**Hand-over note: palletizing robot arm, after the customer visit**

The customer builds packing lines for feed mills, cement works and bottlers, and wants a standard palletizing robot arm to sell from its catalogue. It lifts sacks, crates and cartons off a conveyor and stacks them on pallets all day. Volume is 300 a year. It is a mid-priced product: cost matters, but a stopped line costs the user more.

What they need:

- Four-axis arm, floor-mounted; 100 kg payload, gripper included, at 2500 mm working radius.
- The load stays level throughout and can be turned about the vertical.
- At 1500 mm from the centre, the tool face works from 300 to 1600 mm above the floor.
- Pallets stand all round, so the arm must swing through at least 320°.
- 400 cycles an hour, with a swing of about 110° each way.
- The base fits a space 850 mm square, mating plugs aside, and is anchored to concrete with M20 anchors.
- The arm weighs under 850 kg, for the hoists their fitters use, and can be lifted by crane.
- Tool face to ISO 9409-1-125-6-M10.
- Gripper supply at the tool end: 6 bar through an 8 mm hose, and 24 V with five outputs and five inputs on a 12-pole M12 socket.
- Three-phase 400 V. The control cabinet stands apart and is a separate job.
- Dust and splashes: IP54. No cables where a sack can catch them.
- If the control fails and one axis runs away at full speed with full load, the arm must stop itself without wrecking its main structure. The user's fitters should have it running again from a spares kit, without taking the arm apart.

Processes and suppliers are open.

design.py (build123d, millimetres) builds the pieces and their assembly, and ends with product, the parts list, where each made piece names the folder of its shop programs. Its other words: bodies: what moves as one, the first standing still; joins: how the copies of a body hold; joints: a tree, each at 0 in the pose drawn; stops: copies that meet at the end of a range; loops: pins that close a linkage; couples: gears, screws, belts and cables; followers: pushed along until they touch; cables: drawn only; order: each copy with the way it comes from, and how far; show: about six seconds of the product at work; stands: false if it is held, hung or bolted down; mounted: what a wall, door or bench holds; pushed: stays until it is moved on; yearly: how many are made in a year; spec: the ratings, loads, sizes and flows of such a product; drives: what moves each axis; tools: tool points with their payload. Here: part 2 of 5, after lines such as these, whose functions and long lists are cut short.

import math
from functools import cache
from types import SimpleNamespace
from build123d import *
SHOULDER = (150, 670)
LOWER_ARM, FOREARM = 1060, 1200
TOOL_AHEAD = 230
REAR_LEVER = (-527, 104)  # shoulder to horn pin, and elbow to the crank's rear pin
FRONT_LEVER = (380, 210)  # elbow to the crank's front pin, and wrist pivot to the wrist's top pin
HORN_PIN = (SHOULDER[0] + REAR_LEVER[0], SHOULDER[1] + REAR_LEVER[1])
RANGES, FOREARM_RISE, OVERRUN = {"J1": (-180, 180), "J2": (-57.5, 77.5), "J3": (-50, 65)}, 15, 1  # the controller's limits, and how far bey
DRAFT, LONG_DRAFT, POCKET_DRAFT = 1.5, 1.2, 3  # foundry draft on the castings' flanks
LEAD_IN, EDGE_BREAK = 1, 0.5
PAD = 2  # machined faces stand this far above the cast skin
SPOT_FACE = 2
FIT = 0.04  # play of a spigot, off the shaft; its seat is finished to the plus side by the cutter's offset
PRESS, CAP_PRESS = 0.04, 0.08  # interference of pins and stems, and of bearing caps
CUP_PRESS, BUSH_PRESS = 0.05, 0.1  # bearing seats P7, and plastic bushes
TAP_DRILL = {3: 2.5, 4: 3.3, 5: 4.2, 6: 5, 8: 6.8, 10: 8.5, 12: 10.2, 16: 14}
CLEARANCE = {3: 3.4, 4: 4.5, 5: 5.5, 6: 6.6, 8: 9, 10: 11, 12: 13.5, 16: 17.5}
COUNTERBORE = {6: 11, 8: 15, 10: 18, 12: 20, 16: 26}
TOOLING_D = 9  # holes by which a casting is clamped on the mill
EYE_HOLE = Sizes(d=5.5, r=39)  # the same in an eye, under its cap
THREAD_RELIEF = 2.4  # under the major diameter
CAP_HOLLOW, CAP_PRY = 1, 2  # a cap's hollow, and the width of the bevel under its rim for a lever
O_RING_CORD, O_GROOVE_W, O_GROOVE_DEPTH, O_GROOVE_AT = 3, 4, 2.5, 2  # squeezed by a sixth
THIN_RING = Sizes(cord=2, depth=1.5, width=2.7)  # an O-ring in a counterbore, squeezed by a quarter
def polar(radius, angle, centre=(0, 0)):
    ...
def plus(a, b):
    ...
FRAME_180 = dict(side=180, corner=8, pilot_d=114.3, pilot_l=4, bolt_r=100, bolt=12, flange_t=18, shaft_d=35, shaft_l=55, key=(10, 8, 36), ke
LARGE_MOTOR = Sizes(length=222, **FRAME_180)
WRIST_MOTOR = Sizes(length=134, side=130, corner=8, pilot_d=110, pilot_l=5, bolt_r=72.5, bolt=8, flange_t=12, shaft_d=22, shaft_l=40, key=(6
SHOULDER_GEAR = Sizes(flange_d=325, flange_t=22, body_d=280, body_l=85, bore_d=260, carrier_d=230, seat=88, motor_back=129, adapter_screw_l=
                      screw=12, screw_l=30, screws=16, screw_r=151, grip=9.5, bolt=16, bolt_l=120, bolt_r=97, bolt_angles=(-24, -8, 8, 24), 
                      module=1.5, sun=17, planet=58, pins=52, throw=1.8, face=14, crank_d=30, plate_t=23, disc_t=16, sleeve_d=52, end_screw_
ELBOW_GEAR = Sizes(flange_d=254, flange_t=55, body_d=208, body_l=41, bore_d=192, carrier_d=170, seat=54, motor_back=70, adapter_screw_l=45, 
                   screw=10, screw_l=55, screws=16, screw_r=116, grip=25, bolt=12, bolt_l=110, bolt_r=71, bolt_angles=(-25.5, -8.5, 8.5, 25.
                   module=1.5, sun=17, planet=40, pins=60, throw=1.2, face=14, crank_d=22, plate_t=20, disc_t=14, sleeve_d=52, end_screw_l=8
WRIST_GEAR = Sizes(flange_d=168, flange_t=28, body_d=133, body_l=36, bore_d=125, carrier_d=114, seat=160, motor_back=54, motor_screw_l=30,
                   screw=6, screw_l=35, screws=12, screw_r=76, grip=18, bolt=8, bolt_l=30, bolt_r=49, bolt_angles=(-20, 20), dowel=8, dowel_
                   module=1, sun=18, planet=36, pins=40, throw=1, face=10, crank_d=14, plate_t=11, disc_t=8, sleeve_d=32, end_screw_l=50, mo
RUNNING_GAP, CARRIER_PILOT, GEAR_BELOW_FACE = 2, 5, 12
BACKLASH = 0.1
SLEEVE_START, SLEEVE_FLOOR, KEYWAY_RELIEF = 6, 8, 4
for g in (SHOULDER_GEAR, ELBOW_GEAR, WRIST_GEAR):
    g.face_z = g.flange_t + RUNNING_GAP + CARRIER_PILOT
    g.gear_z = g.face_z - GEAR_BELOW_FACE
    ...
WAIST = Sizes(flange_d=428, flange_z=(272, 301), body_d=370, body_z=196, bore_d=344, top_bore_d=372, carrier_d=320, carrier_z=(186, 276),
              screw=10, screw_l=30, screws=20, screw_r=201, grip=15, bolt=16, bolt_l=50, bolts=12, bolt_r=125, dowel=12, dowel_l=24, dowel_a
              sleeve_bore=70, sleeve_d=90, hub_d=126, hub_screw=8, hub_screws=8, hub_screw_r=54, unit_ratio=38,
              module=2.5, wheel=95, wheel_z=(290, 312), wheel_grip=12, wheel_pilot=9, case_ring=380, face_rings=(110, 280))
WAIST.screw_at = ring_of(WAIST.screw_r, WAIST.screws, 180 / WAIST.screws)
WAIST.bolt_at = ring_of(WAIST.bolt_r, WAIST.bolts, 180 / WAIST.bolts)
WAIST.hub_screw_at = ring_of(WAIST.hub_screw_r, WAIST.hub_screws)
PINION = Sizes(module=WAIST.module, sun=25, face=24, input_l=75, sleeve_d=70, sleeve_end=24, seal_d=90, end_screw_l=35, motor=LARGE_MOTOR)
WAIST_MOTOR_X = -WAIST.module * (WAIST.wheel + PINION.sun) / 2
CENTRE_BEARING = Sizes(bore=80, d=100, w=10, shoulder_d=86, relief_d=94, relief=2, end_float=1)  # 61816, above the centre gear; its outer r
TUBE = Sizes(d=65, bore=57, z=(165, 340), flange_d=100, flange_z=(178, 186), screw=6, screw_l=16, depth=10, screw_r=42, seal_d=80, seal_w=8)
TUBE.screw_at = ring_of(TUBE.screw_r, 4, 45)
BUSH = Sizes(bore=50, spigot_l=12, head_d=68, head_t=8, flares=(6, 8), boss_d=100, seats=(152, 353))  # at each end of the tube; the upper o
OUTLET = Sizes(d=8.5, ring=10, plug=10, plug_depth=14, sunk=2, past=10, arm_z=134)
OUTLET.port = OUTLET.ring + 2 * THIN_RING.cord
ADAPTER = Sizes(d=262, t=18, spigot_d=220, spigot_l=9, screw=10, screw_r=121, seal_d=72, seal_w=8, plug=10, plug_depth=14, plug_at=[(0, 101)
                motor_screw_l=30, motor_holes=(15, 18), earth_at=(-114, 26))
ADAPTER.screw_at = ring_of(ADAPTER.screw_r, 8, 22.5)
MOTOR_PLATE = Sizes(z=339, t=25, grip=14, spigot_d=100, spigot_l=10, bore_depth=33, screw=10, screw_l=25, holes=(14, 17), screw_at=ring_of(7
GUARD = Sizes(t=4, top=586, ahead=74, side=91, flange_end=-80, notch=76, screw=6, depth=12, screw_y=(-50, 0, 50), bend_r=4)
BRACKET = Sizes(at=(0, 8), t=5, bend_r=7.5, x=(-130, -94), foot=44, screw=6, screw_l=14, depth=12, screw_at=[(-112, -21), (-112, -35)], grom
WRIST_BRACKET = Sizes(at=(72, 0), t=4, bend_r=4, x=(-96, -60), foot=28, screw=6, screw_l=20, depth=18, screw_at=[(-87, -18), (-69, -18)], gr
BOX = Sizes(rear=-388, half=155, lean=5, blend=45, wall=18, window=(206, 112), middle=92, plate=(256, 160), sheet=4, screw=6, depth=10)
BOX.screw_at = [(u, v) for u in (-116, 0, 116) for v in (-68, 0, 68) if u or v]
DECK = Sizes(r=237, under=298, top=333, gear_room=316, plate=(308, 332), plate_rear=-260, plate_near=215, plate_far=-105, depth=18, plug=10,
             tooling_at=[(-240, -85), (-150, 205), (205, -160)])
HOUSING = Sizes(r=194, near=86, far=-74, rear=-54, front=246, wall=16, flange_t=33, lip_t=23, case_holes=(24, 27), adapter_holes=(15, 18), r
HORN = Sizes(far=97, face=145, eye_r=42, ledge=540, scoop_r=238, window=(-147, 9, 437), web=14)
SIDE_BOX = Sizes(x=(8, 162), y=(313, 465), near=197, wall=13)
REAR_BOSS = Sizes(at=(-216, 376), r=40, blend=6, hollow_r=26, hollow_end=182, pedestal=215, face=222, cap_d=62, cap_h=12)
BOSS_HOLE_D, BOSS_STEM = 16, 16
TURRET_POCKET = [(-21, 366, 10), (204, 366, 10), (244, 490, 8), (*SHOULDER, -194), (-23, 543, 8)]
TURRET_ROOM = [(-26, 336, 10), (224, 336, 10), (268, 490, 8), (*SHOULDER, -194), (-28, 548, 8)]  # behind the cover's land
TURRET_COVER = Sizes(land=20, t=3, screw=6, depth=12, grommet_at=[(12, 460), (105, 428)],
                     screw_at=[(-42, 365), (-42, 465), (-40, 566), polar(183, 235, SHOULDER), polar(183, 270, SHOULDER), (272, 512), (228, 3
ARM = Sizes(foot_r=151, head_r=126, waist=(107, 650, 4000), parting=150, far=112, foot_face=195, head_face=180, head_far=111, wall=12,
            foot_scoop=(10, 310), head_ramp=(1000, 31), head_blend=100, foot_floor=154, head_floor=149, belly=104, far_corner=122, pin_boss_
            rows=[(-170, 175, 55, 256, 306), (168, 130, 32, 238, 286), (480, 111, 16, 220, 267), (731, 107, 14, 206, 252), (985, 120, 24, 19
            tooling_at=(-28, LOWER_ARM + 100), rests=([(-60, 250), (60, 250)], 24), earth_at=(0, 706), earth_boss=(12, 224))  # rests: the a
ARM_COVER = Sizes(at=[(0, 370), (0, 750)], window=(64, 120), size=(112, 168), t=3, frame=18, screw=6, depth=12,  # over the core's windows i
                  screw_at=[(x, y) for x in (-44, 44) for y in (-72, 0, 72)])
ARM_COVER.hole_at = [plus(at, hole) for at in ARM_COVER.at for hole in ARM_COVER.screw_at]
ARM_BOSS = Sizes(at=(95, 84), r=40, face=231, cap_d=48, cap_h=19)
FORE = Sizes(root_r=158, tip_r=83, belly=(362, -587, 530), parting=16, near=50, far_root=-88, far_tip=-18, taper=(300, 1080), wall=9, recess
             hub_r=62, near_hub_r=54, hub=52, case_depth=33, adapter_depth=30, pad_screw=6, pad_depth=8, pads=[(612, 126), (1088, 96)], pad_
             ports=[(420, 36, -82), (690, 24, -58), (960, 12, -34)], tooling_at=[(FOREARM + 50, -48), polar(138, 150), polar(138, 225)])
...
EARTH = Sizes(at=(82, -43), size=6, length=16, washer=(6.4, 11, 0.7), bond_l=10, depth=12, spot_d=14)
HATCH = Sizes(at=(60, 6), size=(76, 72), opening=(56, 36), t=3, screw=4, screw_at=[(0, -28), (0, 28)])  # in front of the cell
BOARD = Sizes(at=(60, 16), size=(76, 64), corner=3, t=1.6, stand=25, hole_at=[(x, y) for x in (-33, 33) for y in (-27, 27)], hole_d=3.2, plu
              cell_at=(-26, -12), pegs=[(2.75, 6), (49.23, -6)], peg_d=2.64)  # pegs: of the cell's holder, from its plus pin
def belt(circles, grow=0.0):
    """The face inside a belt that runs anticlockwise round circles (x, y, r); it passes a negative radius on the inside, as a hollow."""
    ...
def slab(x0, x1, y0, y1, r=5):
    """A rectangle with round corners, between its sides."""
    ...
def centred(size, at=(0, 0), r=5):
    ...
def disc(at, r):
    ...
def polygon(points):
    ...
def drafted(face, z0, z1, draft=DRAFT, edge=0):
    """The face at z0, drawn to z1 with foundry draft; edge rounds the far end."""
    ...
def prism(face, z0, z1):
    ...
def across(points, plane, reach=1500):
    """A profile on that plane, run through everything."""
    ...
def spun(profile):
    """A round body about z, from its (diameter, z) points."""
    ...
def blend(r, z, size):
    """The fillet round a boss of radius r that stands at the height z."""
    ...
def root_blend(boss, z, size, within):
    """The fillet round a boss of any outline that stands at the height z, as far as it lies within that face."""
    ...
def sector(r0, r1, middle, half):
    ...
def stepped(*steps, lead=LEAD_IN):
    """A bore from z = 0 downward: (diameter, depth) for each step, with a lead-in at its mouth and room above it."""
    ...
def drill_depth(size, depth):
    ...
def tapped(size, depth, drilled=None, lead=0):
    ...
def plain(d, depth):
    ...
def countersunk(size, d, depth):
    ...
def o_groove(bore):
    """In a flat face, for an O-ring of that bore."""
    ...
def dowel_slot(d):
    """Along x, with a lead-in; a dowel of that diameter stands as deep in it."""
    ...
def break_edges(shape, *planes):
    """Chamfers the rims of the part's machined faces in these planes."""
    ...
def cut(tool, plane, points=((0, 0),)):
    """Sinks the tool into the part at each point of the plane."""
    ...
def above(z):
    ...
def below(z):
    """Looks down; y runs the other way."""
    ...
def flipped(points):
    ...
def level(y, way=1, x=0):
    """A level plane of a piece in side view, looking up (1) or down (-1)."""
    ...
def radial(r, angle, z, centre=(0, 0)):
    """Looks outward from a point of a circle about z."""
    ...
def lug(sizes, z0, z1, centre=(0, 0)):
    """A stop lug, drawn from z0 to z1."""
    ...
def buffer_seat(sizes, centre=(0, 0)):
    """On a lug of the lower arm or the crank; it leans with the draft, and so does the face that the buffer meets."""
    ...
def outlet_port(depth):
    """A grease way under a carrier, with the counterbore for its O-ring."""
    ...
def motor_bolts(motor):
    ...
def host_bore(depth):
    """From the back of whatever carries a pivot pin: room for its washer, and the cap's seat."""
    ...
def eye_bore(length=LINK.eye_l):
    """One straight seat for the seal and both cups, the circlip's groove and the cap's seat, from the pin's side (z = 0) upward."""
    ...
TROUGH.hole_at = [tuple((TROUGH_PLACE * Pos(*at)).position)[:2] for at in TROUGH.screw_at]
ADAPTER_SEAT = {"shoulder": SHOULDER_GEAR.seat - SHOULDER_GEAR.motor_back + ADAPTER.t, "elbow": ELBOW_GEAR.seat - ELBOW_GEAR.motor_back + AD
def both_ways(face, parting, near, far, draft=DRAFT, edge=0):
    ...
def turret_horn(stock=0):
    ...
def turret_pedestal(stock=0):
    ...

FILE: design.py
def turret_deck(stock=0):
    d = DECK
    with BuildPart() as deck:
        add(spun([(0, d.under - stock), (2 * d.r, d.under - stock), (2 * d.r, d.top + 1), (0, d.top + 1)]).moved(Location(level(0))))
        add(both_ways(slab(-300, 300, 250, d.top), 0, 250, -250, LONG_DRAFT), mode=Mode.INTERSECT)
        add(both_ways(slab(d.plate_rear, -62, *d.plate, 6), 0, d.plate_near, d.plate_far, LONG_DRAFT))
        add(spun([(0, d.top - 6), (MOTOR_PLATE.pad_d, d.top - 6), (MOTOR_PLATE.pad_d, MOTOR_PLATE.z + stock), (0, MOTOR_PLATE.z + stock)]).moved(Location(level(0, x=WAIST_MOTOR_X))))
    return deck.part


def shoulder_room(stock=0):
    """The grease room round the shoulder reducer, with its two mouths."""
    h, g, seat = HOUSING, SHOULDER_GEAR, ADAPTER_SEAT["shoulder"]
    room, near, far = 2 * (h.r - h.wall), g.body_d - 2 * stock, ADAPTER.spigot_d - 2 * stock
    with BuildPart() as core:
        add(spun([(0, seat - 30), (far, seat - 30), (far, seat + h.lip_t), (room, seat + h.lip_t), (room, g.seat - h.flange_t), (near, g.seat - h.flange_t), (near, g.seat + 30), (0, g.seat + 30)]))
        fillet([e for e in core.edges().filter_by(GeomType.CIRCLE) if e.radius > room / 2 - 1], 8)
    return core.part.translate((*SHOULDER, 0))


def turret_casting(stock=0):
    s = SIDE_BOX
    with BuildPart() as casting:
        add(turret_pedestal(stock))
        add([prism(belt(TURRET_POCKET), HOUSING.far - 1, 0), prism(belt(TURRET_ROOM), HOUSING.far + TURRET_COVER.land, HOUSING.near - HOUSING.wall)], mode=Mode.SUBTRACT)
        add([turret_deck(stock), turret_horn(stock), prism(disc((0, 0), BUSH.boss_d / 2), DECK.top - 1, BUSH.seats[1]).moved(Location(level(0)))])
        add(prism(slab(s.x[0] + s.wall + 2, s.x[1] - s.wall - 2, DECK.top + 2, s.y[1] - s.wall - 2, 10), 0, s.near - s.wall), mode=Mode.SUBTRACT)
        add(shoulder_room(stock), mode=Mode.SUBTRACT)
        cut(stepped((WAIST.top_bore_d, DECK.gear_room - DECK.under + stock), lead=0), level(DECK.under - stock, -1))
    return casting.part


# Up the waist's axis from the gear room: diameter and depth of the bearing's seat, its relief, the seal's seat, the room round the tube's end and the bush's seat
TUBE_SEAL_Z = DECK.gear_room + CENTRE_BEARING.w + CENTRE_BEARING.relief
WAIST_BORE = [(d, z - DECK.gear_room) for d, z in ((CENTRE_BEARING.d, DECK.gear_room + CENTRE_BEARING.w + CENTRE_BEARING.end_float), (CENTRE_BEARING.relief_d, TUBE_SEAL_Z),
                                                   (TUBE.seal_d, TUBE_SEAL_Z + TUBE.seal_w), (TUBE.d + 3, BUSH.seats[1] - BUSH.spigot_l), (TUBE.d, BUSH.seats[1] + 1))]


def deck_lead(at, top):
    """From the deck's crest, the depth of a countersink that breaks a hole's edge in a face which falls from that height with the draft."""
    return round(DECK.top - top + abs(at[1]) * math.tan(math.radians(LONG_DRAFT)) + LEAD_IN, 1)


def make_turret():
    g, far_seat = SHOULDER_GEAR, ADAPTER_SEAT["shoulder"]
    around = lambda points: [plus(SHOULDER, p) for p in points]
    with BuildPart() as turret:
        add(turret_casting())
        break_edges(turret, above(HORN.face), below(HORN.far - PAD), level(MOTOR_PLATE.z), level(DECK.under, -1))
        cut(stepped((WAIST.flange_d, WAIST.flange_z[1] - DECK.under)), level(DECK.under, -1))
        cut(tapped(WAIST.screw, DECK.depth), level(WAIST.flange_z[1], -1), WAIST.screw_at)
        cut(stepped(*WAIST_BORE), level(DECK.gear_room, -1))
        cut(stepped((TUBE.seal_d, TUBE.seal_w)), level(TUBE_SEAL_Z, -1))
        cut(stepped((MOTOR_PLATE.spigot_d, MOTOR_PLATE.bore_depth)), level(MOTOR_PLATE.z, x=WAIST_MOTOR_X))
        cut(tapped(MOTOR_PLATE.screw, *MOTOR_PLATE.holes), level(MOTOR_PLATE.z, x=WAIST_MOTOR_X), MOTOR_PLATE.screw_at)
        cut(tapped(DECK.plug, 22), level(DECK.gear_room, -1), DECK.plug_at)
        for at in flipped(DECK.tooling_at):
            cut(stepped((TOOLING_D, 30), lead=deck_lead(at, DECK.plate[1])), level(DECK.top), [at])
        cut(stepped((g.body_d, 5)), above(g.seat), [SHOULDER])
        cut(tapped(g.screw, *HOUSING.case_holes), above(g.seat), around(g.screw_at))
        cut(stepped((ADAPTER.spigot_d, 5)), below(far_seat), flipped([SHOULDER]))
        cut(tapped(ADAPTER.screw, *HOUSING.adapter_holes), below(far_seat), flipped(around(ADAPTER.screw_at)))
        cut(stepped((PIVOT.stub_d, 40)), above(HORN.face), [HORN_PIN])
        cut(host_bore(HORN.face - HORN.far + PAD), below(HORN.far - PAD), flipped([HORN_PIN]))
        cut(plain(BOSS_HOLE_D, BOSS_STEM + 8), above(REAR_BOSS.face), [REAR_BOSS.at])
        cut(tapped(TURRET_COVER.screw, TURRET_COVER.depth), below(HOUSING.far), flipped(TURRET_COVER.screw_at))
        for at in LIFT.deck_at:
            cut(tapped(LIFT.screw, LIFT.depth, lead=deck_lead(at, DECK.top)), level(DECK.top), [at])
        cut(plain(ZERO.d, DECK.top - DECK.under + 1), level(DECK.top), [ZERO.waist])
        cut(plain(ZERO.d, ZERO.depth), above(HOUSING.near), around([ZERO.shoulder]))
    return turret.part


def arm_section(y, half, ridge, corner, crest, wall):
    """The faceted section, carried on past the arm's flanks."""
    past, sink = 25, 1.12 * wall
    right = [(half - 45, ARM.belly + wall), (half + past, ARM.far_corner + 10 + sink), (half + past, corner - past * (crest - corner) / (half - ridge) - sink), (ridge - wall / 5, crest - wall)]
    return Wire.make_polygon([(x, y, z) for x, z in right] + [(-x, y, z) for x, z in right[::-1]])


@cache
def arm_body(wall=0):
    """The lower arm's skin, or with a wall the room inside it."""
    a = ARM
    x, y, r = a.waist
    outline = belt([(0, 0, a.foot_r), (x + r, y, -r), (0, LOWER_ARM, a.head_r), (-x - r, y, -r)], -wall)
    foot, head = (a.foot_floor, a.head_floor) if wall else (a.far, a.head_far)
    (scoop_y, scoop_r), (crease, slope) = a.foot_scoop, a.head_ramp
    ramp = (crease - wall * math.tan(math.radians(slope / 2)), a.head_face - wall)
    with BuildSketch() as side_view:
        Polygon((-200, foot), (150 if wall else 240, foot), (300, 95 + wall), (LOWER_ARM - 240, 95 + wall), (LOWER_ARM - (115 if wall else 170), head), (LOWER_ARM + 200, head),
                (LOWER_ARM + 200, a.head_face - wall), ramp, polar(280, 180 - slope, ramp), (scoop_y, 320), (scoop_y, a.foot_face - wall), (-200, a.foot_face - wall), align=None)
        fillet(side_view.vertices().sort_by_distance((*ramp, 0))[0], a.head_blend + wall)
        with Locations((scoop_y, a.foot_face + scoop_r)):
            Circle(scoop_r + wall, mode=Mode.SUBTRACT)
    with BuildPart() as body:
        add(both_ways(outline, a.parting, 310, 90, LONG_DRAFT))
        extrude(Plane.YZ * side_view.sketch, amount=200, both=True, mode=Mode.INTERSECT)
        add(Solid.make_loft([arm_section(*row, wall) for row in a.rows]), mode=Mode.INTERSECT)
        if wall:
            add([prism(disc((0, LOWER_ARM), a.pin_boss_r), 100, 200), prism(disc(ARM_BOSS.at, 20), 100, 250), prism(slab(a.tooling_at[0] - 14, 14, a.tooling_at[1] - 14, LOWER_ARM + 140, 13), 100, 200),
                 prism(disc(a.earth_at, a.earth_boss[0]), a.earth_boss[1], 300), *(prism(centred(ARM_COVER.size, at, 10), 100, a.belly + ARM_COVER.frame) for at in ARM_COVER.at),
                 prism(slab(-a.feed_half, a.feed_half, ARM_COVER.at[0][1], LOWER_ARM), 100, a.belly + ARM_COVER.frame)], mode=Mode.SUBTRACT)  # a rib, through which the head feeds the windows' frames as they freeze
    return body.part


ARM_HEAD = (0, LOWER_ARM)
ARM_TOP = LOWER_ARM + max(y + r for _, y, r in DOG.crown)
BUFFER_SEATS = [*map(buffer_seat, ARM_STOPS), *(buffer_seat(stop, ARM_HEAD) for stop in HEAD_STOPS)]  # the shoulder's forward and back, the elbow's down and up

def arm_outside(stock=0):
    with BuildPart() as arm:
        add(arm_body())
        add(drafted(disc(ARM_BOSS.at, ARM_BOSS.r + 5), ARM.foot_face - 6, ARM_BOSS.face, 7, edge=3) & prism(slab(-100, 133, 0, 200), 100, 300))
        add(drafted(disc((0, LOWER_ARM), ARM.pin_boss_r), ARM.head_face - 3, ELBOW_PIN_FACE + stock))
        add([lug(pocket, ARM_LUG.far, ARM_LUG.z) for pocket in ARM_POCKETS], mode=Mode.SUBTRACT)
        add([*(lug(ARM_LUG, ARM.parting, z) for z in (ARM_LUG.z, ARM.parting + 4)), *(lug(stop, ARM_LUG.z + 3, ARM_LUG.far) for stop in ARM_STOPS)])
        add(both_ways(belt([(*ZERO.shoulder, ZERO.ear_r), (*(0.75 * v for v in ZERO.shoulder), ZERO.ear_r + 9)]), ARM.parting, ARM.parting + 4, ZERO.ear_far))
        add([both_ways(Pos(*ARM_HEAD) * belt(DOG.crown), ARM.parting, *DOG.crown_z[::-1], edge=2), *(drafted(Pos(*ARM_HEAD) * belt(foot), ARM.head_far + 4, ARM_LUG.far, edge=2) for foot in DOG.feet)])
        add([*(lug(stop, ARM.head_far + 4, DOG.far, ARM_HEAD) for stop in HEAD_STOPS), *(drafted(disc(at, ARM.rests[1] / 2), ARM.head_far + 8, DOG.far, edge=1.5) for at in ARM.rests[0])])
    return arm.part


ARM_SEATS = [(SHOULDER_GEAR, (0, 0), ARM.far), (ELBOW_GEAR, (0, LOWER_ARM), ARM.head_far)]
ARM_OUTLETS = [(radial(r, g.outlet[1], OUTLET.arm_z, centre), r - g.outlet[0] + OUTLET.past) for (g, centre, _), r in zip(ARM_SEATS, (ARM.foot_r, ARM.head_r))]  # mouth and length of each grease way
FOOT_PRINT_D = 90


def arm_openings():
    """Where the core passes through the far wall."""
    return [prism(disc((0, 0), FOOT_PRINT_D / 2), ARM.far - 1, ARM.foot_floor + 5), *(prism(centred(ARM_COVER.window, at, 16), ARM.belly - 1, ARM.belly + ARM_COVER.frame + 1) for at in ARM_COVER.at)]


def make_lower_arm():
    with BuildPart() as arm:
        add(arm_outside())
        add([arm_body(ARM.wall), *arm_openings()], mode=Mode.SUBTRACT)
        for g, centre, face in ARM_SEATS:
            cut(stepped((g.carrier_d, CARRIER_PILOT)), below(face), flipped([centre]))
            cut(tapped(g.bolt, *g.bolt_holes), below(face + CARRIER_PILOT), flipped([plus(centre, p) for p in g.bolt_at]))
            for bore in g.face_rings:
                cut(o_groove(bore), below(face + CARRIER_PILOT), flipped([centre]))
            cut(dowel_slot(g.dowel), below(face + CARRIER_PILOT), flipped([plus(centre, g.dowel_at)]))
            cut(outlet_port(OUTLET.arm_z - face - CARRIER_PILOT), below(face + CARRIER_PILOT), flipped([polar(*g.outlet, centre)]))
        for mouth, length in ARM_OUTLETS:
            cut(tapped(OUTLET.plug, OUTLET.plug_depth, length), mouth)
        cut(stepped((PIVOT.stub_d, 40)), above(ELBOW_PIN_FACE), [(0, LOWER_ARM)])
        cut(host_bore(ELBOW_PIN_FACE - ARM.head_far - CARRIER_PILOT), below(ARM.head_far + CARRIER_PILOT), [(0, -LOWER_ARM)])
        cut(tapped(ARM_COVER.screw, ARM_COVER.depth), below(ARM.belly), flipped(ARM_COVER.hole_at))
        cut(plain(EARTH.spot_d, SPOT_FACE), below(ARM.earth_boss[1]), flipped([ARM.earth_at]))
        cut(tapped(EARTH.size, EARTH.depth), below(ARM.earth_boss[1] + SPOT_FACE), flipped([ARM.earth_at]))
        for seat in BUFFER_SEATS:
            cut(tapped(SLUG.screw, SLUG.depth), seat)
        cut(plain(ZERO.d, 50), below(ZERO.ear_far), flipped([ZERO.shoulder]))
        cut(plain(ZERO.d, ZERO.depth), below(DOG.far), flipped([plus(ARM_HEAD, ZERO.elbow)]))
        cut(tapped(LIFT.screw, LIFT.depth), level(ARM_TOP), [(0, -ARM.parting)])
        cut(plain(BOSS_HOLE_D, 130), above(ARM_BOSS.face), [ARM_BOSS.at])
        cut(plain(TOOLING_D, 80), above(ARM.head_face), [ARM.tooling_at])
    return arm.part


FORE_OUTLINE = [(0, 0, FORE.root_r), (*FORE.belly[:2], -FORE.belly[2]), (FOREARM, 0, FORE.tip_r)]
FORE_SEAT_D = ELBOW_GEAR.flange_d + 10
SWITCH.hole_at = [(FOREARM - SWITCH.at - u, v) for u, v in SWITCH.screw_at]
SWITCH.pad_at = (SWITCH.hole_at[0][0], 0)
FORE.hub_faces, FORE.port_faces = (above(FORE.hub), below(-FORE.hub)), [below(z) for _, _, z in FORE.ports]


@cache
def forearm_body(wall=0):
    """The forearm's skin, or with a wall the room inside it."""
    f = FORE
    outline = belt(FORE_OUTLINE, -wall)
    x0, x1 = f.recess_r - 25 if wall else -200, FOREARM + 100
    with BuildPart() as body:
        add([drafted(outline, f.parting, f.near - wall, LONG_DRAFT, edge=5), drafted(outline, f.parting, f.far_root + wall, LONG_DRAFT, edge=3)])
        slope = (f.far_tip - f.far_root) / (f.taper[1] - f.taper[0])
        add(across([(x0, f.far_root - 10), (f.taper[0] - 10 / slope, f.far_root + wall - 10), (f.taper[1], f.far_tip + wall), (x1, f.far_tip + wall), (x1, 60), (x0, 60)], Plane.XZ), mode=Mode.INTERSECT)
        if wall:
            add([prism(face, f.far_root, f.near) for face in (disc((0, 0), f.recess_r + wall), belt(STOP_PIN.boss), belt([(FOREARM, 0, f.near_hub_r), (*f.tooling_at[0], 13)]))], mode=Mode.SUBTRACT)
    return body.part


def forearm_outside(stock=0):
    f, seat = FORE, ADAPTER_SEAT["elbow"]
    with BuildPart() as arm:
        add(forearm_body())
        add(both_ways(belt(STOP_PIN.boss), f.parting, f.near, f.far_root, LONG_DRAFT, edge=3))
        add(drafted(disc((0, 0), f.recess_r), f.far_root - 1, f.recess_floor, DRAFT, edge=3), mode=Mode.SUBTRACT)
        add(drafted(disc((0, 0), ADAPTER.d / 2 + 1.5), f.recess_floor + 3, seat - stock))
        add(drafted(disc((0, 0), f.ring[0]), f.near - 10, f.ring[1], edge=1))
        add(blend(f.ring[0] - 0.5, f.near, f.blend) & drafted(belt(FORE_OUTLINE, -6), f.near - 2, f.ring[1]))
        add(drafted(disc((FOREARM, 0), f.hub_r), f.far_tip + 3, -f.hub - stock))
        add(drafted(disc((FOREARM, 0), f.near_hub_r), f.near - 3, f.hub + stock))
        ear = lug(FORE_EAR, f.ring[1] - 3, FORE_EAR.near)
        add([lug(FORE_LUG, f.near - 3, f.lug_near), drafted(belt(FORE_EAR.shelf), f.parting, f.ring[1], edge=1), ear, root_blend(ear, f.ring[1], ROOT_BLEND, belt(FORE_EAR.shelf, -2.5))])
        add(drafted(centred(SWITCH.pad, SWITCH.pad_at, 8), f.far_tip + 3, -f.hub - stock))
        add([both_ways(slab(x - f.pad_size[0] / 2, x + f.pad_size[0] / 2, y - 14, y, 4), f.parting, f.parting + f.pad_size[1] / 2, f.parting - f.pad_size[1] / 2) for x, y in f.pads])
        add([drafted(disc((x, y), GROMMET.boss_d / 2), z + 11, z - stock) for x, y, z in f.ports])
    return arm.part


def make_forearm():
    g, f, seat = ELBOW_GEAR, FORE, ADAPTER_SEAT["elbow"]
    with BuildPart() as arm:
        add(forearm_outside())
        break_edges(arm, *f.hub_faces, *f.port_faces)
        add(forearm_body(f.wall), mode=Mode.SUBTRACT)
        cut(plain(FORE_SEAT_D, f.ring[1] - g.seat), above(f.ring[1]))
        cut(stepped((g.body_d, 60)), above(g.seat))
        cut(stepped((ADAPTER.spigot_d, ADAPTER.spigot_l + 1)), below(seat))
        cut(tapped(g.screw, f.case_depth), above(g.seat), g.screw_at)
        cut(tapped(ADAPTER.screw, f.adapter_depth), below(seat), ADAPTER.screw_at)
        for face in f.hub_faces:
            cut(stepped((AXLE.cup_seat_d, f.hub - AXLE.seat), (AXLE.bore_d, f.hub + 1)), face, [(FOREARM, 0)])
        cut(tapped(SWITCH.screw, SWITCH.depth), below(-f.hub), SWITCH.hole_at)
        for x, y, z in f.ports:
            cut(stepped((GROMMET.d, 22)), below(z), [(x, -y)])
        for x, y in f.pads:
            cut(tapped(f.pad_screw, f.pad_depth), level(y), [(x, -f.parting)])
        cut(plain(TOOLING_D, 80), above(f.ring[1]), f.tooling_at)
        cut(plain(ZERO.d, f.ring[1] - f.recess_floor + 1), above(f.ring[1]), [ZERO.elbow])
        cut(stepped((STOP_PIN.d, f.near - STOP_PIN.seat), (STOP_PIN.core_d, f.near - f.far_root + 1)), above(f.near), [STOP_PIN.at])
    return arm.part


RISE_SEAT = buffer_seat(RISE_LUG)
RISE_SCREW_SEAT = Plane(RISE_SEAT.offset(-RISE_CUP.lug_t).origin, z_dir=-RISE_SEAT.z_dir)


def crank_casting(stock=0):
    c = CRANK
    with BuildPart() as crank:
        add([drafted(belt(CRANK_OUTLINE, 1), c.parting, c.near, edge=4), drafted(belt(CRANK_OUTLINE, 1), c.parting, c.far)])
        block = lug(RISE_LUG, c.far + 3, RISE_CUP.lug_far)
        add([block, root_blend(block.mirror(Plane.XY), -c.far, ROOT_BLEND, belt(CRANK_OUTLINE, -1)).mirror(Plane.XY)])
        add([drafted(belt(pocket), c.far, c.near - web, POCKET_DRAFT, edge=5) for pocket, web in zip(CRANK_POCKETS, c.webs)], mode=Mode.SUBTRACT)
        for at, face in (((0, 0), ELBOW_PIN_FACE + RUNNING_GAP), (REAR_LEVER, CRANK_FACE), (FRONT_LEVER, CRANK_FACE)):
            add(both_ways(disc(at, c.eye_r + 2.5), c.parting, CRANK_CAP + stock, face - stock))
    return crank.part


def make_bell_crank():
    hub = ELBOW_PIN_FACE + RUNNING_GAP
    with BuildPart() as crank:
        add(crank_casting())
        break_edges(crank, below(hub), below(CRANK_FACE), above(CRANK_CAP))
        cut(eye_bore(CRANK_CAP - hub), above(hub))
        cut(prism(disc((0, 0), HUB_CAP.catch_d / 2), *HUB_CAP.groove), below(CRANK_CAP))
        cut(stepped((PIVOT.stub_d, 40)), below(CRANK_FACE), flipped([REAR_LEVER, FRONT_LEVER]))
        cut(host_bore(CRANK_CAP - CRANK_FACE), above(CRANK_CAP), [REAR_LEVER, FRONT_LEVER])
        cut(plain(EYE_HOLE.d, 70), above(CRANK_CAP), CRANK.tooling_at)
        cut(countersunk(RISE_CUP.screw, CUP.countersink, RISE_CUP.lug_t + 1), RISE_SCREW_SEAT)
    return crank.part


def link_casting(length, bow, ribs, stock=0):
    """An I-section link along x, cranked toward +y by bow, with cross ribs."""
    k = LINK
    spine = [(0, 0), (k.knee, bow), (length - k.knee, bow), (length, 0)] if bow else [(0, 0), (length, 0)]
    slope = math.degrees(math.atan2(bow, k.knee))

    def strip(half):
        mitre = half * math.tan(math.radians(slope / 2))
        sides = [[plus(spine[0], polar(s * half, 90 + slope)), *([(k.knee - s * mitre, bow + s * half), (length - k.knee + s * mitre, bow + s * half)] if bow else []),
                  plus(spine[-1], polar(s * half, 90 - slope))] for s in (-1, 1)]
        return polygon(sides[0] + sides[1][::-1])

    with BuildSketch() as bays:
        add(strip(k.depth / 2 - k.flange))
        with Locations(spine[0], spine[-1]):
            Circle(k.eye_d / 2 + 1, mode=Mode.SUBTRACT)
        with Locations(*[Pos(x, bow) for x in ribs], *[Pos(*at) * Rot(0, 0, s * slope / 2) for at, s in zip(spine[1:-1], (1, -1))]):
            Rectangle(k.rib, 2 * k.depth, mode=Mode.SUBTRACT)
        fillet(bays.vertices(), 5)
    with BuildPart() as link:
        add(drafted(strip(k.depth / 2), 0, k.thick / 2, edge=2))
        add([drafted(bay, k.thick / 2, k.web / 2, POCKET_DRAFT, edge=3) for bay in bays.faces()], mode=Mode.SUBTRACT)
        add([drafted(disc(at, k.eye_d / 2), 0, k.eye_l / 2 + stock) for at in (spine[0], spine[-1])])
        mirror(about=Plane.XY)
    return link.part


def link_tooling(length, bow):
    slope = math.degrees(math.atan2(bow, LINK.knee))
    return [polar(EYE_HOLE.r, slope), polar(EYE_HOLE.r, 180 - slope, (length, 0))]


def bored_link(length, bow, ribs):
    """The eye at x = 0 takes its pin from below, the other from above."""
    with BuildPart() as link:
        add(link_casting(length, bow, ribs))
        break_edges(link, below(-LINK.eye_l / 2), above(LINK.eye_l / 2))
        cut(eye_bore(), above(-LINK.eye_l / 2))
        cut(eye_bore(), below(LINK.eye_l / 2), [(length, 0)])
        cut(plain(EYE_HOLE.d, 50), above(LINK.eye_l / 2), link_tooling(length, bow))
    return link.part


REAR_LINK = (LOWER_ARM, LINK.bow, LINK.rear_ribs)
UPPER_LINK = (FOREARM, 0, LINK.upper_ribs)


def make_rear_link():
    return bored_link(*REAR_LINK)


def make_upper_link():
    return bored_link(*UPPER_LINK)


WRIST_MOTOR_SEAT = WRIST_GEAR.motor_back - WRIST_GEAR.seat
WRIST_PLUG_AT = (TOOL_AHEAD, WRIST_MOTOR_SEAT - 12)
HAND.hub_faces, HAND.eye_faces, HAND.underside = (above(HAND.hub[1]), below(-HAND.hub[1])), (above(HORN.face), below(HAND.eye_far - PAD)), level(HAND.deck[0], -1, TOOL_AHEAD)
WRIST_BRACKET.hole_at = [plus(WRIST_BRACKET.at, (-v, u)) for u, v in WRIST_BRACKET.screw_at]


def on_ramp(r):
    """The angle at which the lobe's straight ramp has that radius; the switch's roller has just met it at the controller's limit."""
    reach = (SWITCH.at + LOBE.touch) * math.cos(math.radians(LOBE.slope)) - SWITCH.roller[0] / 2
    return 180 + FOREARM_RISE - LOBE.slope + math.degrees(math.acos(reach / r))


def lobe_face(stock=0):
    """The ramp, and a dwell behind it. Both are milled, so the ramp's foot stands clear of the cast hub."""
    start, inside, beyond = on_ramp(LOBE.foot_r), HAND.hub_r - 2, LOBE.r + 10
    ramp = [polar(r + stock, on_ramp(r)) for r in (LOBE.foot_r, beyond)]
    return polygon([polar(inside, start), *ramp, polar(beyond + stock, LOBE.end), polar(inside, LOBE.end)]) & disc((0, 0), LOBE.r + stock)


def wrist_casting(stock=0):
    h = HAND
    inner, outer = h.cheek
    strut = belt([(326, -126, 5), (331, -126, 5), (FRONT_LEVER[0] + 29, FRONT_LEVER[1] - 10, 6), (FRONT_LEVER[0] + 22, FRONT_LEVER[1] - 10, 6)])
    brace = belt([(216, 100, 4), (222, 98, 4), (FRONT_LEVER[0] - 22, FRONT_LEVER[1] + 18, 6), (FRONT_LEVER[0] - 28, FRONT_LEVER[1] + 22, 6)])
    with BuildPart() as wrist:
        add(drafted(belt(HAND_CHEEK, 1), inner, outer, edge=3))
        add([drafted(belt(HAND_WINDOW), outer + 1, inner - 1), drafted(belt(HAND_RECESS), outer + 1, outer - 12, POCKET_DRAFT, edge=3)], mode=Mode.SUBTRACT)
        add(drafted(belt(HAND_FAR_CHEEK, 1), -inner, -outer, edge=3))
        add(drafted(strut, inner + 1, HORN.face - 4) & across([(-130, inner), (220, inner), (220, 141), (150, 138), (-130, outer - 2)], Plane.YZ))
        add(drafted(brace, inner + 1, HORN.face - 4) & across([(90, inner), (240, inner), (240, 141), (190, 138), (90, outer - 2)], Plane.YZ))
        add(prism(strut, 20, inner + 4) & across([(-140, 80), (170, 80), (170, inner + 2), (-100, 28), (-140, 28)], Plane.YZ))
        add(both_ways(disc(FRONT_LEVER, h.eye_r), h.eye_far, HORN.face + stock, h.eye_far - PAD - stock))
        for way in (1, -1):
            add(drafted(disc((0, 0), h.hub_r + 1.5), way * h.hub[0], way * (h.hub[1] + stock)))
        add(blend(h.hub_r, outer, h.blend) & drafted(belt(HAND_CHEEK, -3), outer - 2, outer + h.blend + 1))
        add(blend(h.eye_r - 1, outer, h.blend).translate((*FRONT_LEVER, 0)) & drafted(belt(HAND_CHEEK, -3), outer - 2, outer + h.blend + 1))
        add(prism(disc((0, 0), 30), 0, 20).moved(Plane(sum(map(Vector, HAND_FACET), Vector()) / 3, z_dir=polygon(HAND_FACET).normal_at()).location), mode=Mode.SUBTRACT)
        add(prism(slab(h.bridge[0], 170, *h.bridge[1:]), -inner - 2, inner + 2))
        add(prism(lobe_face(stock).face(), *LOBE.z))
        deck = Location(level(0, x=TOOL_AHEAD))
        add(prism(disc((0, 0), h.deck_r), h.deck[0] - stock, h.deck[1]).moved(deck) & both_ways(slab(0, 400, -200, h.deck[1] + 1), 0, 120, -120, LONG_DRAFT))
        add(prism(centred((h.seat, h.seat), r=20), h.deck[1] - 3, WRIST_MOTOR_SEAT + stock).moved(deck))
    return wrist.part


def make_wrist():
    h, g, a = HAND, WRIST_GEAR, AXLE
    with BuildPart() as wrist:
        add(wrist_casting())
        break_edges(wrist, *h.hub_faces, *h.eye_faces, h.underside)
        for face in h.hub_faces:
            cut(stepped((a.cap_seat_d, h.hub[1] - a.cap_seat)), face)
            cut(stepped((a.journal_d, a.cap_seat - h.hub[0] + 1)), face.offset(a.cap_seat - h.hub[1]))
        cut(tapped(a.screw, a.depth), above(a.cap_seat), a.screw_at)
        cut(stepped((PIVOT.stub_d, 40)), above(HORN.face), [FRONT_LEVER])
        cut(host_bore(HORN.face - h.eye_far + PAD), below(h.eye_far - PAD), flipped([FRONT_LEVER]))
        cut(stepped((g.body_d, g.body_l + RUNNING_GAP), (WRIST_MOTOR.pilot_d, 56)), h.underside)
        cut(tapped(g.screw, h.case_depth), h.underside, g.screw_at)
        cut(plain(WRIST_MOTOR.pilot_d + 2 * THIN_RING.width, THIN_RING.depth), level(WRIST_MOTOR_SEAT, 1, TOOL_AHEAD))
        cut(tapped(WRIST_MOTOR.bolt, h.motor_depth), level(WRIST_MOTOR_SEAT, 1, TOOL_AHEAD), motor_bolts(WRIST_MOTOR))
        cut(plain(AIR.hole_d, 20), level(h.bridge[2]), [h.air_at])
        cut(stepped((TOOL_SOCKET.room_d, h.bridge[2] - h.bridge[1] - TOOL_SOCKET.panel), (TOOL_SOCKET.hole_d, 20)), level(h.bridge[1], -1), flipped([TOOL_SOCKET.at]))
        cut(tapped(WRIST_BRACKET.screw, WRIST_BRACKET.depth), below(-h.cheek[1]), flipped(WRIST_BRACKET.hole_at))
        cut(plain(ZERO.d, ZERO.depth), below(-h.deck_r), flipped([ZERO.wrist]))
        cut(tapped(h.plug, h.plug_depth, h.plug_way), below(-h.deck_r), flipped([WRIST_PLUG_AT]))
    return wrist.part


# ---- Turned pieces. A profile lists (diameter, z) round the section.


def pin_profile():
    p, c = PIVOT, LEAD_IN
    stub, seat, relief = p.stub_d + PRESS, p.d - FIT / 2, p.d - THREAD_RELIEF
    return [(0, -p.stub_l), (stub - c, -p.stub_l), (stub, 2 * c - p.stub_l), (stub, 0), (p.collar_d, 0), (p.collar_d, p.first - c), (p.collar_d - c, p.first), (seat, p.first), (seat, p.nut_z - 1),
            (relief, p.nut_z - 1), (relief, p.nut_z + 2), (p.d, p.nut_z + 2), (p.d, p.end - c), (p.d - 2 * c, p.end), (0, p.end)]


PIN_THREAD_DEPTH = 23


def make_pivot_pin():
    with BuildPart() as pin:
        add(spun(pin_profile()))
        cut(tapped(PIVOT.screw, PIN_THREAD_DEPTH), below(-PIVOT.stub_l))
    return pin.part


def ring_profile(bore, d, t, edge=0.5):
    return [(bore, 0), (d - 2 * edge, 0), (d, edge), (d, t - edge), (d - 2 * edge, t), (bore, t)] if edge else [(bore, 0), (d, 0), (d, t), (bore, t)]


def turned(profile):
    with BuildPart() as piece:
        with BuildSketch(Plane.XZ):
            Polygon(*[(d / 2, z) for d, z in profile], align=None)
        revolve(axis=Axis.Z)
    return piece.part


PIN_WASHER = ring_profile(CLEARANCE[PIVOT.screw], PIVOT.washer_d, PIVOT.washer_t)

# The spacers set the tapered bearings' preload. They are drawn for bearings of nominal width whose cups are pressed in, and real ones need up to 0.64 more a pair. So each is turned 0.9 too long.
# The gap between its own two cones is measured once their cups sit in the eye or hub, and it is ground to that, less 0.03; the nut is then drawn tight on it, with 120 N m at a pin and 200 at the wrist.
SPACER_STOCK = 0.45
PIVOT_SPACER = ring_profile(PIVOT.d + 0.1, PIVOT.spacer_d, PIVOT.spacer, edge=0)
WRIST_SLEEVE = ring_profile(AXLE.d, AXLE.journal_d - FIT / 2, AXLE.sleeve_end - AXLE.cones[1], LEAD_IN)


def wrist_spacer_profile():
    """Its collar keeps it in the middle of the hub until the shaft is in."""
    (collar, neck, slope), half = AXLE.collar, AXLE.cones[0]
    end = [(collar, half - slope), (AXLE.spacer_d, half - neck), (AXLE.spacer_d, half), (AXLE.d + 0.1, half)]
    return [(d, -z) for d, z in end[::-1]] + end


def make_pin_washer():
    return turned(PIN_WASHER)


def make_pivot_spacer():
    return turned(PIVOT_SPACER)


def make_wrist_spacer():
    return turned(wrist_spacer_profile())


def make_wrist_sleeve():
    return turned(WRIST_SLEEVE)


def slug_profile(buffer):
    """z = 0 is its seat. Its screw lies deep enough to stay clear of the crushed nose."""
    hole, room, c = CLEARANCE[SLUG.screw], COUNTERBORE[SLUG.screw], LEAD_IN
    return [(hole, 0), (buffer.d - 2 * c, 0), (buffer.d, c), (buffer.d, SLUG.l - c), (buffer.d - 2 * c, SLUG.l), (room, SLUG.l), (room, SLUG.floor), (hole, SLUG.floor)]


def make_stop_buffer():
    return turned(slug_profile(BUFFER))


def make_elbow_buffer():
    return turned(slug_profile(ELBOW_BUFFER))


def cup_profile(c):
    """z = 0 is the outside of its floor: the seat at the waist, the nose on the crank."""
    bore = c.d - 2 * c.wall
    return [(c.screw, 0), (c.d - 2 * c.edge, 0), (c.d, c.edge), (c.d, c.l - 0.5), (c.d - 1, c.l), (bore, c.l), (bore, c.floor), (c.screw, c.floor)]


def make_waist_buffer():
    return turned(cup_profile(CUP))


def make_rise_buffer():
    return turned(cup_profile(RISE_CUP))


def stop_pin_profile():
    """It is pressed home on its seat's floor, and is hollow up to its tip, to spare the shoulder's drive."""
    p, c, ((wide, step), (narrow, end)) = STOP_PIN, LEAD_IN, STOP_PIN.bores
    stub, (neck, tip) = p.d + PRESS, p.tip
    return [(wide, p.seat), (stub - c, p.seat), (stub, p.seat + 2 * c), (stub, FORE.near), (p.tip_d, neck), (p.tip_d, tip - c), (p.tip_d - 2 * c, tip), (0, tip), (0, end), (narrow, end), (narrow, step), (wide, step)]


def make_stop_pin():
    return turned(stop_pin_profile())


def make_waist_stop_dog():
    """z = 0 is the reducer's flange. Its spigots stand in the flange's counterbores, and take the blow off the screws."""
    d = WAIST_DOG
    with BuildPart() as dog:
        extrude(sector(*d.r, 0, d.half), amount=d.t, dir=(0, 0, -1))
        extrude(sector(*d.r, 0, d.tooth), amount=WAIST.flange_z[0] - d.tooth_z, dir=(0, 0, -1))
        with Locations(*d.screw_at):
            Cylinder(d.spigot_d / 2, d.spigot_l, align=(Align.CENTER, Align.CENTER, Align.MIN))
        cut(plain(CLEARANCE[WAIST.screw], d.spigot_l + d.t + 1), above(d.spigot_l), d.screw_at)
    return dog.part


BLOCK.r, BLOCK.top = (TROUGH.r[0] + BLOCK.play, TROUGH.r[1] - BLOCK.play), TROUGH.z[1] - BLOCK.play


def make_waist_stop_block():
    """Its nose reaches into the dog's track, under the heads of the dog's screws."""
    b = BLOCK
    with BuildPart() as block:
        add(prism(sector(*b.r, 0, b.half), TROUGH.z[0], b.top))
        add(prism(sector(b.nose_r, b.r[1], 0, b.half), *b.nose_z))
    return block.part


def cap_head(d):
    t, c = PIVOT.cap_t, LEAD_IN
    return [(d - 2 * CAP_PRY, 0), (d, c), (d, t - c), (d - 2 * c, t), (0, t)]


def cap_profile(d, seat_d, room_d):
    spigot, c = PIVOT.cap_spigot, LEAD_IN
    return [(0, CAP_HOLLOW), (room_d, CAP_HOLLOW), (room_d, -spigot), (seat_d + CAP_PRESS - c, -spigot), (seat_d + CAP_PRESS, 1.5 * c - spigot), (seat_d + CAP_PRESS, 0), *cap_head(d)]


HUB_CAP.spigot_d, HUB_CAP.root_d = PIVOT.cap_seat_d - FIT, HUB_CAP.catch_d - 2 * O_GROOVE_DEPTH


def hub_cap_profile():
    h, c, (outer, inner) = HUB_CAP, LEAD_IN, HUB_CAP.groove
    return [(0, -h.spigot), (h.spigot_d - 2 * c, -h.spigot), (h.spigot_d, c - h.spigot), (h.spigot_d, -inner), (h.root_d, -inner), (h.root_d, -outer), (h.spigot_d, -outer), (h.spigot_d, 0), *cap_head(PIVOT.cap_d)]


PIVOT_CAP = cap_profile(PIVOT.cap_d, PIVOT.cap_seat_d, PIVOT.bearing_d)
WRIST_CAP = cap_profile(AXLE.cap_d, AXLE.cap_seat_d, AXLE.cap_seat_d - 6)


def make_pivot_cap():
    return turned(PIVOT_CAP)


def make_hub_cap():
    return turned(hub_cap_profile())


def make_wrist_cap():
    return turned(WRIST_CAP)


def boss_cap_profile(boss):
    stem, c = BOSS_HOLE_D + PRESS, LEAD_IN
    return [(0, -BOSS_STEM), (stem - c, -BOSS_STEM), (stem, 1.5 * c - BOSS_STEM), (stem, 0), (boss.cap_d, 0), (boss.cap_d, boss.cap_h - 2 * c), (boss.cap_d - 4 * c, boss.cap_h), (0, boss.cap_h)]


def make_arm_boss_cap():
    return turned(boss_cap_profile(ARM_BOSS))


def make_turret_boss_cap():
    return turned(boss_cap_profile(REAR_BOSS))


AXLE_RELIEF = (AXLE.d - THREAD_RELIEF, (-AXLE.sleeve_end - 2, 1 - AXLE.sleeve_end))
AXLE_TOP = AXLE.cap_seat + AXLE.flange_t


def axle_profile():
    a, c = AXLE, LEAD_IN
    d, journal, (relief, (z0, z1)), tip = a.d - FIT / 2, a.journal_d - FIT / 2, AXLE_RELIEF, -a.sleeve_end - a.nut_t - 2
    return [(0, tip), (a.d - 2 * c, tip), (a.d, tip + c), (a.d, z0), (relief, z0), (relief, z1), (d, z1), (d, a.cones[1]), (journal - 2 * c, a.cones[1]), (journal, a.cones[1] + c), (journal, a.cap_seat),
            (a.flange_d, a.cap_seat), (a.flange_d, AXLE_TOP - c), (a.flange_d - 2 * c, AXLE_TOP), (a.hollow[0], AXLE_TOP), a.hollow, (0, a.hollow[1])]


def make_wrist_shaft():
    with BuildPart() as shaft:
        add(spun(axle_profile()))
        cut(plain(CLEARANCE[AXLE.screw], AXLE.flange_t), above(AXLE_TOP), AXLE.screw_at)
    return shaft.part


def tube_profile():
    t, c = TUBE, LEAD_IN
    d = t.d - FIT
    return [(t.bore + 4 * c, t.z[0]), (d - 2 * c, t.z[0]), (d, t.z[0] + c), (d, t.flange_z[0]), (t.flange_d, t.flange_z[0]), (t.flange_d, t.flange_z[1]), (d, t.flange_z[1]),
            (d, t.z[1] - 3 * c), (d - 2 * c, t.z[1]), (t.bore + 3 * c, t.z[1]), (t.bore, t.z[1] - 1.5 * c), (t.bore, t.z[0] + 2 * c)]


def make_cable_tube():
    with BuildPart() as piece:
        add(spun(tube_profile()))
        cut(plain(CLEARANCE[TUBE.screw], 9), above(TUBE.flange_z[1]), TUBE.screw_at)
    return piece.part


def bush_profile():
    """Before its bore is flared; z = 0 is the underside of its head."""
    b, spigot, c = BUSH, TUBE.d + BUSH_PRESS, LEAD_IN
    return [(b.bore, -b.spigot_l), (spigot - c, -b.spigot_l), (spigot, 1.5 * c - b.spigot_l), (spigot, 0), (b.head_d, 0), (b.head_d, b.head_t), (b.bore, b.head_t)]


def make_cable_bush():
    with BuildPart() as bush:
        add(turned(bush_profile()))
        for end, r in zip((0, -1), BUSH.flares):
            fillet(bush.edges().filter_by(GeomType.CIRCLE).group_by(Axis.Z)[end].sort_by(SortBy.RADIUS)[0], r)
    return bush.part


def adapter_profile(d, t, spigot_d, spigot_l, seal_d):
    """z = 0 is the motor's flange, +z goes toward the gears; the spigot carries an O-ring."""
    a, c, pilot = ADAPTER, LEAD_IN, FRAME_180["pilot_d"]
    spigot, floor, groove = spigot_d - FIT, LARGE_MOTOR.pilot_l + 1, t + O_GROOVE_AT
    root = spigot_d - 2 * O_GROOVE_DEPTH
    return [(pilot + 2 * c, 0), (d - 2 * EDGE_BREAK, 0), (d, EDGE_BREAK), (d, t - EDGE_BREAK), (d - 2 * EDGE_BREAK, t), (spigot, t), (spigot, groove), (root, groove), (root, groove + O_GROOVE_W), (spigot, groove + O_GROOVE_W), (spigot, t + spigot_l - c), (spigot - 2 * c, t + spigot_l),
            (seal_d - 10, t + spigot_l), (seal_d - 10, floor + 5 + a.seal_w), (seal_d, floor + 5 + a.seal_w), (seal_d, floor + c), (seal_d + 2 * c, floor), (pilot, floor), (pilot, c)]


SEAL_Z = LARGE_MOTOR.pilot_l + 6
BRACKET.hole_at = [plus(BRACKET.at, at) for at in BRACKET.screw_at]
ADAPTER_PROFILE = adapter_profile(ADAPTER.d, ADAPTER.t, ADAPTER.spigot_d, ADAPTER.spigot_l, ADAPTER.seal_d)
PLATE_PROFILE = adapter_profile(248, MOTOR_PLATE.t, MOTOR_PLATE.spigot_d, MOTOR_PLATE.spigot_l, PINION.seal_d)


def make_motor_adapter():
    a = ADAPTER
    with BuildPart() as adapter:
        add(spun(ADAPTER_PROFILE))
        cut(plain(CLEARANCE[a.screw], 40), below(0), a.screw_at)
        cut(tapped(LARGE_MOTOR.bolt, *a.motor_holes), below(0), motor_bolts(LARGE_MOTOR))
        cut(tapped(a.plug, a.plug_depth, 40), below(0), a.plug_at)
        cut(tapped(BRACKET.screw, BRACKET.depth, 40), below(0), flipped(BRACKET.hole_at + [a.earth_at]))
    return adapter.part


def frame_outline(motor):
    half, c = motor.side / 2, motor.corner
    return [polar(math.hypot(half, half - c), quarter + way * math.degrees(math.atan2(half - c, half))) for quarter in (0, 90, 180, 270) for way in (-1, 1)]


GUARD_HOLES = [(-LARGE_MOTOR.side / 2, y, MOTOR_PLATE.t / 2) for y in GUARD.screw_y]


def make_waist_motor_plate():
    m = MOTOR_PLATE
    with BuildPart() as plate:
        add(spun(PLATE_PROFILE))
        add(prism(polygon(frame_outline(LARGE_MOTOR)), -1, 50), mode=Mode.INTERSECT)
        cut(stepped((COUNTERBORE[m.screw], m.t - m.grip), (CLEARANCE[m.screw], 40), lead=0), below(0), m.screw_at)
        cut(plain(FRAME_180["bolt"], 40), below(0), motor_bolts(LARGE_MOTOR))
        for at in GUARD_HOLES:
            cut(tapped(GUARD.screw, GUARD.depth), Plane(at, z_dir=(-1, 0, 0)))
    return plate.part


def flange_profile():
    """z = 0 is the reducer's output face; the tool's face is at +z."""
    f, g, c = FLANGE, WRIST_GEAR, LEAD_IN
    back, face = -CARRIER_PILOT, f.t - CARRIER_PILOT
    return [(0, 0), (g.carrier_d, 0), (g.carrier_d, back + c), (g.carrier_d + 2 * c, back), (f.d - 6 * c, back), (f.d, back + 3 * c), (f.d, face - c), (f.d - 2 * c, face),
            (f.recess_d + 2 * c, face), (f.recess_d, face - c), (f.recess_d, face - f.recess), (0, face - f.recess)]


FLANGE_FACE = FLANGE.t - CARRIER_PILOT
FLANGE_PLUG = Plane((0, FLANGE.d / 2, FLANGE_FACE - FLANGE.plug_z), z_dir=(0, 1, 0))
FLANGE_ZERO = radial(FLANGE.d / 2, -90, ZERO.flange_z)


def make_tool_flange():
    f, g = FLANGE, WRIST_GEAR
    with BuildPart() as flange:
        add(spun(flange_profile()))
        cut(stepped((COUNTERBORE[g.bolt], FLANGE_FACE - f.grip), (CLEARANCE[g.bolt], 30), lead=0), above(FLANGE_FACE), g.bolt_at)
        cut(tapped(f.screw, f.screw_depth), above(FLANGE_FACE), f.screw_at)
        cut(plain(f.dowel, f.dowel_depth + 1), above(FLANGE_FACE), [f.dowel_at])
        cut(dowel_slot(g.dowel), below(0), [g.dowel_at])
        cut(stepped(f.plug_spot, (f.plug, f.plug_depth), (TAP_DRILL[f.plug], drill_depth(f.plug, f.plug_depth)), (f.passage_d, f.d / 2 - f.passage_r + 3), lead=0), FLANGE_PLUG)  # grease outlet
        cut(stepped((f.passage_ring + 2 * THIN_RING.cord, THIN_RING.depth), (f.passage_d, FLANGE_FACE - f.plug_z), lead=0), below(0), [(0, -f.passage_r)])
        cut(plain(ZERO.d, ZERO.depth), FLANGE_ZERO)
    return flange.part


# ---- Gears


def gear_face(module, teeth, backlash=BACKLASH):
    """An involute spur gear of 20 degrees, with a tooth on +x."""
    pitch, alpha = module * teeth / 2, math.radians(20)
    base, tip, root = pitch * math.cos(alpha), pitch + module, pitch - 1.25 * module
    involute = lambda r: (lambda a: math.tan(a) - a)(math.acos(min(base / r, 1)))
    half = lambda r: math.degrees((math.pi * module / 2 - backlash) / (2 * pitch) + involute(pitch) - involute(r))
    start, step = max(base, root + 0.35 * module), 360 / teeth
    radii = [start + (tip - start) * k / 3 for k in (0, 0.5, 1.5, 3)]
    foot = half(start) + math.degrees(0.22 * module / root)
    edges = []
    for k in range(teeth):
        at = lambda r, a: (*polar(r, k * step + a), 0)
        for way in (-1, 1):
            edges += [Edge.make_line(at(root, way * foot), at(root + 0.3 * module, way * half(start))), Edge.make_line(at(root + 0.3 * module, way * half(start)), at(start, way * half(start))),
                      Edge.make_spline([at(r, way * half(r)) for r in radii])]
        edges += [Edge.make_three_point_arc(at(tip, -half(tip)), at(tip, 0), at(tip, half(tip))), Edge.make_three_point_arc(at(root, foot), at(root, step / 2), at(root, step - foot))]
    return Face(Wire(edges))


def keyway_top(motor):
    return motor.shaft_d / 2 - motor.key_depth + motor.key[1] + 0.3


def shank_d(g):
    return math.floor(g.module * (g.sun - 2.5) - 0.5)


def input_profile(g):
    """Blank of a motor's gear; z = 0 is the motor's flange."""
    m, c = g.motor, LEAD_IN
    tip, shank, teeth = g.module * (g.sun + 2), shank_d(g), g.input_l - g.face
    end, relief, hole = g.sleeve_end, 2 * keyway_top(m) + 1, CLEARANCE[m.end_screw]
    neck = [(g.sleeve_d, end - 2 * c), (g.sleeve_d - 2.5 * c, end), (shank, end), (shank, teeth)]
    return [(m.shaft_d + 2 * c, SLEEVE_START), (g.sleeve_d, SLEEVE_START), *neck, (tip, teeth), (tip, g.input_l), (hole, g.input_l), (hole, m.shaft_l),
            (relief, m.shaft_l), (relief, m.shaft_l - KEYWAY_RELIEF), (m.shaft_d, m.shaft_l - KEYWAY_RELIEF), (m.shaft_d, SLEEVE_START + c)]


def input_gear(g):
    m = g.motor
    with BuildPart() as gear:
        add(spun(input_profile(g)))
        add(prism(disc((0, 0), g.module * (g.sun + 4) / 2) - gear_face(g.module, g.sun), g.input_l - g.face - 0.01, g.input_l + 1), mode=Mode.SUBTRACT)
        with Locations((keyway_top(m) / 2, 0, (m.shaft_l - 2) / 2)):
            Box(keyway_top(m), m.key[0], m.shaft_l - 2, mode=Mode.SUBTRACT)  # keyway to DIN 6885
    return gear.part


def make_waist_pinion():
    return input_gear(PINION)


def make_shoulder_input_gear():
    return input_gear(SHOULDER_GEAR)


def make_elbow_input_gear():
    return input_gear(ELBOW_GEAR)


def make_wrist_input_gear():
    return input_gear(WRIST_GEAR)


JOURNAL_D = CENTRE_BEARING.bore + FIT / 2  # k5


def wheel_profile():
    """A plain disc, which stays flat in the quench, with a hub for its upper bearing."""
    w, b, c = WAIST, CENTRE_BEARING, LEAD_IN
    tip, (z0, z1), shoulder, top = w.module * (w.wheel + 2), w.wheel_z, DECK.gear_room, DECK.gear_room + b.w
    return [(w.sleeve_d + 2 * c, z0), (tip, z0), (tip, z1), (b.shoulder_d + 2 * c, z1), (b.shoulder_d, z1 + c), (b.shoulder_d, shoulder), (JOURNAL_D, shoulder), (JOURNAL_D, top - c), (JOURNAL_D - 2 * c, top),
            (w.sleeve_bore + 2 * c, top), (w.sleeve_bore, top - c), (w.sleeve_bore, z0 + w.wheel_pilot), (w.sleeve_d - 2 * c, z0 + w.wheel_pilot), (w.sleeve_d, z0 + w.wheel_pilot - c), (w.sleeve_d, z0 + c)]


def make_centre_gear():
    w = WAIST
    with BuildPart() as gear:
        add(spun(wheel_profile()))
        add(prism(disc((0, 0), w.module * (w.wheel + 4) / 2) - gear_face(w.module, w.wheel), w.wheel_z[0] - 1, w.wheel_z[1] + 1), mode=Mode.SUBTRACT)
        cut(stepped((COUNTERBORE[w.hub_screw], w.wheel_z[1] - w.wheel_z[0] - w.wheel_grip), (CLEARANCE[w.hub_screw], 30), lead=0), above(w.wheel_z[1]), w.hub_screw_at)
    return gear.part


# ---- Sheet pieces: an outline and its holes as (x, y, diameter)


def holes_at(points, d):
    return [(x, y, d) for x, y in points]


def sheet(outline, t, holes=(), windows=()):
    with BuildPart() as piece:
        with BuildSketch():
            add(outline)
            for x, y, d in holes:
                with Locations((x, y)):
                    Circle(d / 2, mode=Mode.SUBTRACT)
            for window in windows:
                add(window, mode=Mode.SUBTRACT)
        extrude(amount=t)
    return piece.part


HAN.hole_at = [(u * HAN.holes[0] / 2, v * HAN.holes[1] / 2) for u in (-1, 1) for v in (-1, 1)]
HAN.screw_at = [plus(at, hole) for at in HAN.at for hole in HAN.hole_at]
BOARD.stand_at = [plus(BOARD.at, at) for at in BOARD.hole_at]
HATCH.hole_at = [plus(HATCH.at, at) for at in HATCH.screw_at]
STANDOFF_D, STANDOFF_THREAD = 4.2, 9.5


def connector_plate_blank():
    holes = holes_at(BOX.screw_at, CLEARANCE[BOX.screw]) + [(*AIR.at, AIR.hole_d), (*EARTH.at, CLEARANCE[EARTH.size])]
    return sheet(centred(BOX.plate, r=8), BOX.sheet, holes, [*(centred(HAN.cutout, at, 2) for at in HAN.at), centred(HATCH.opening, HATCH.at, 10)])
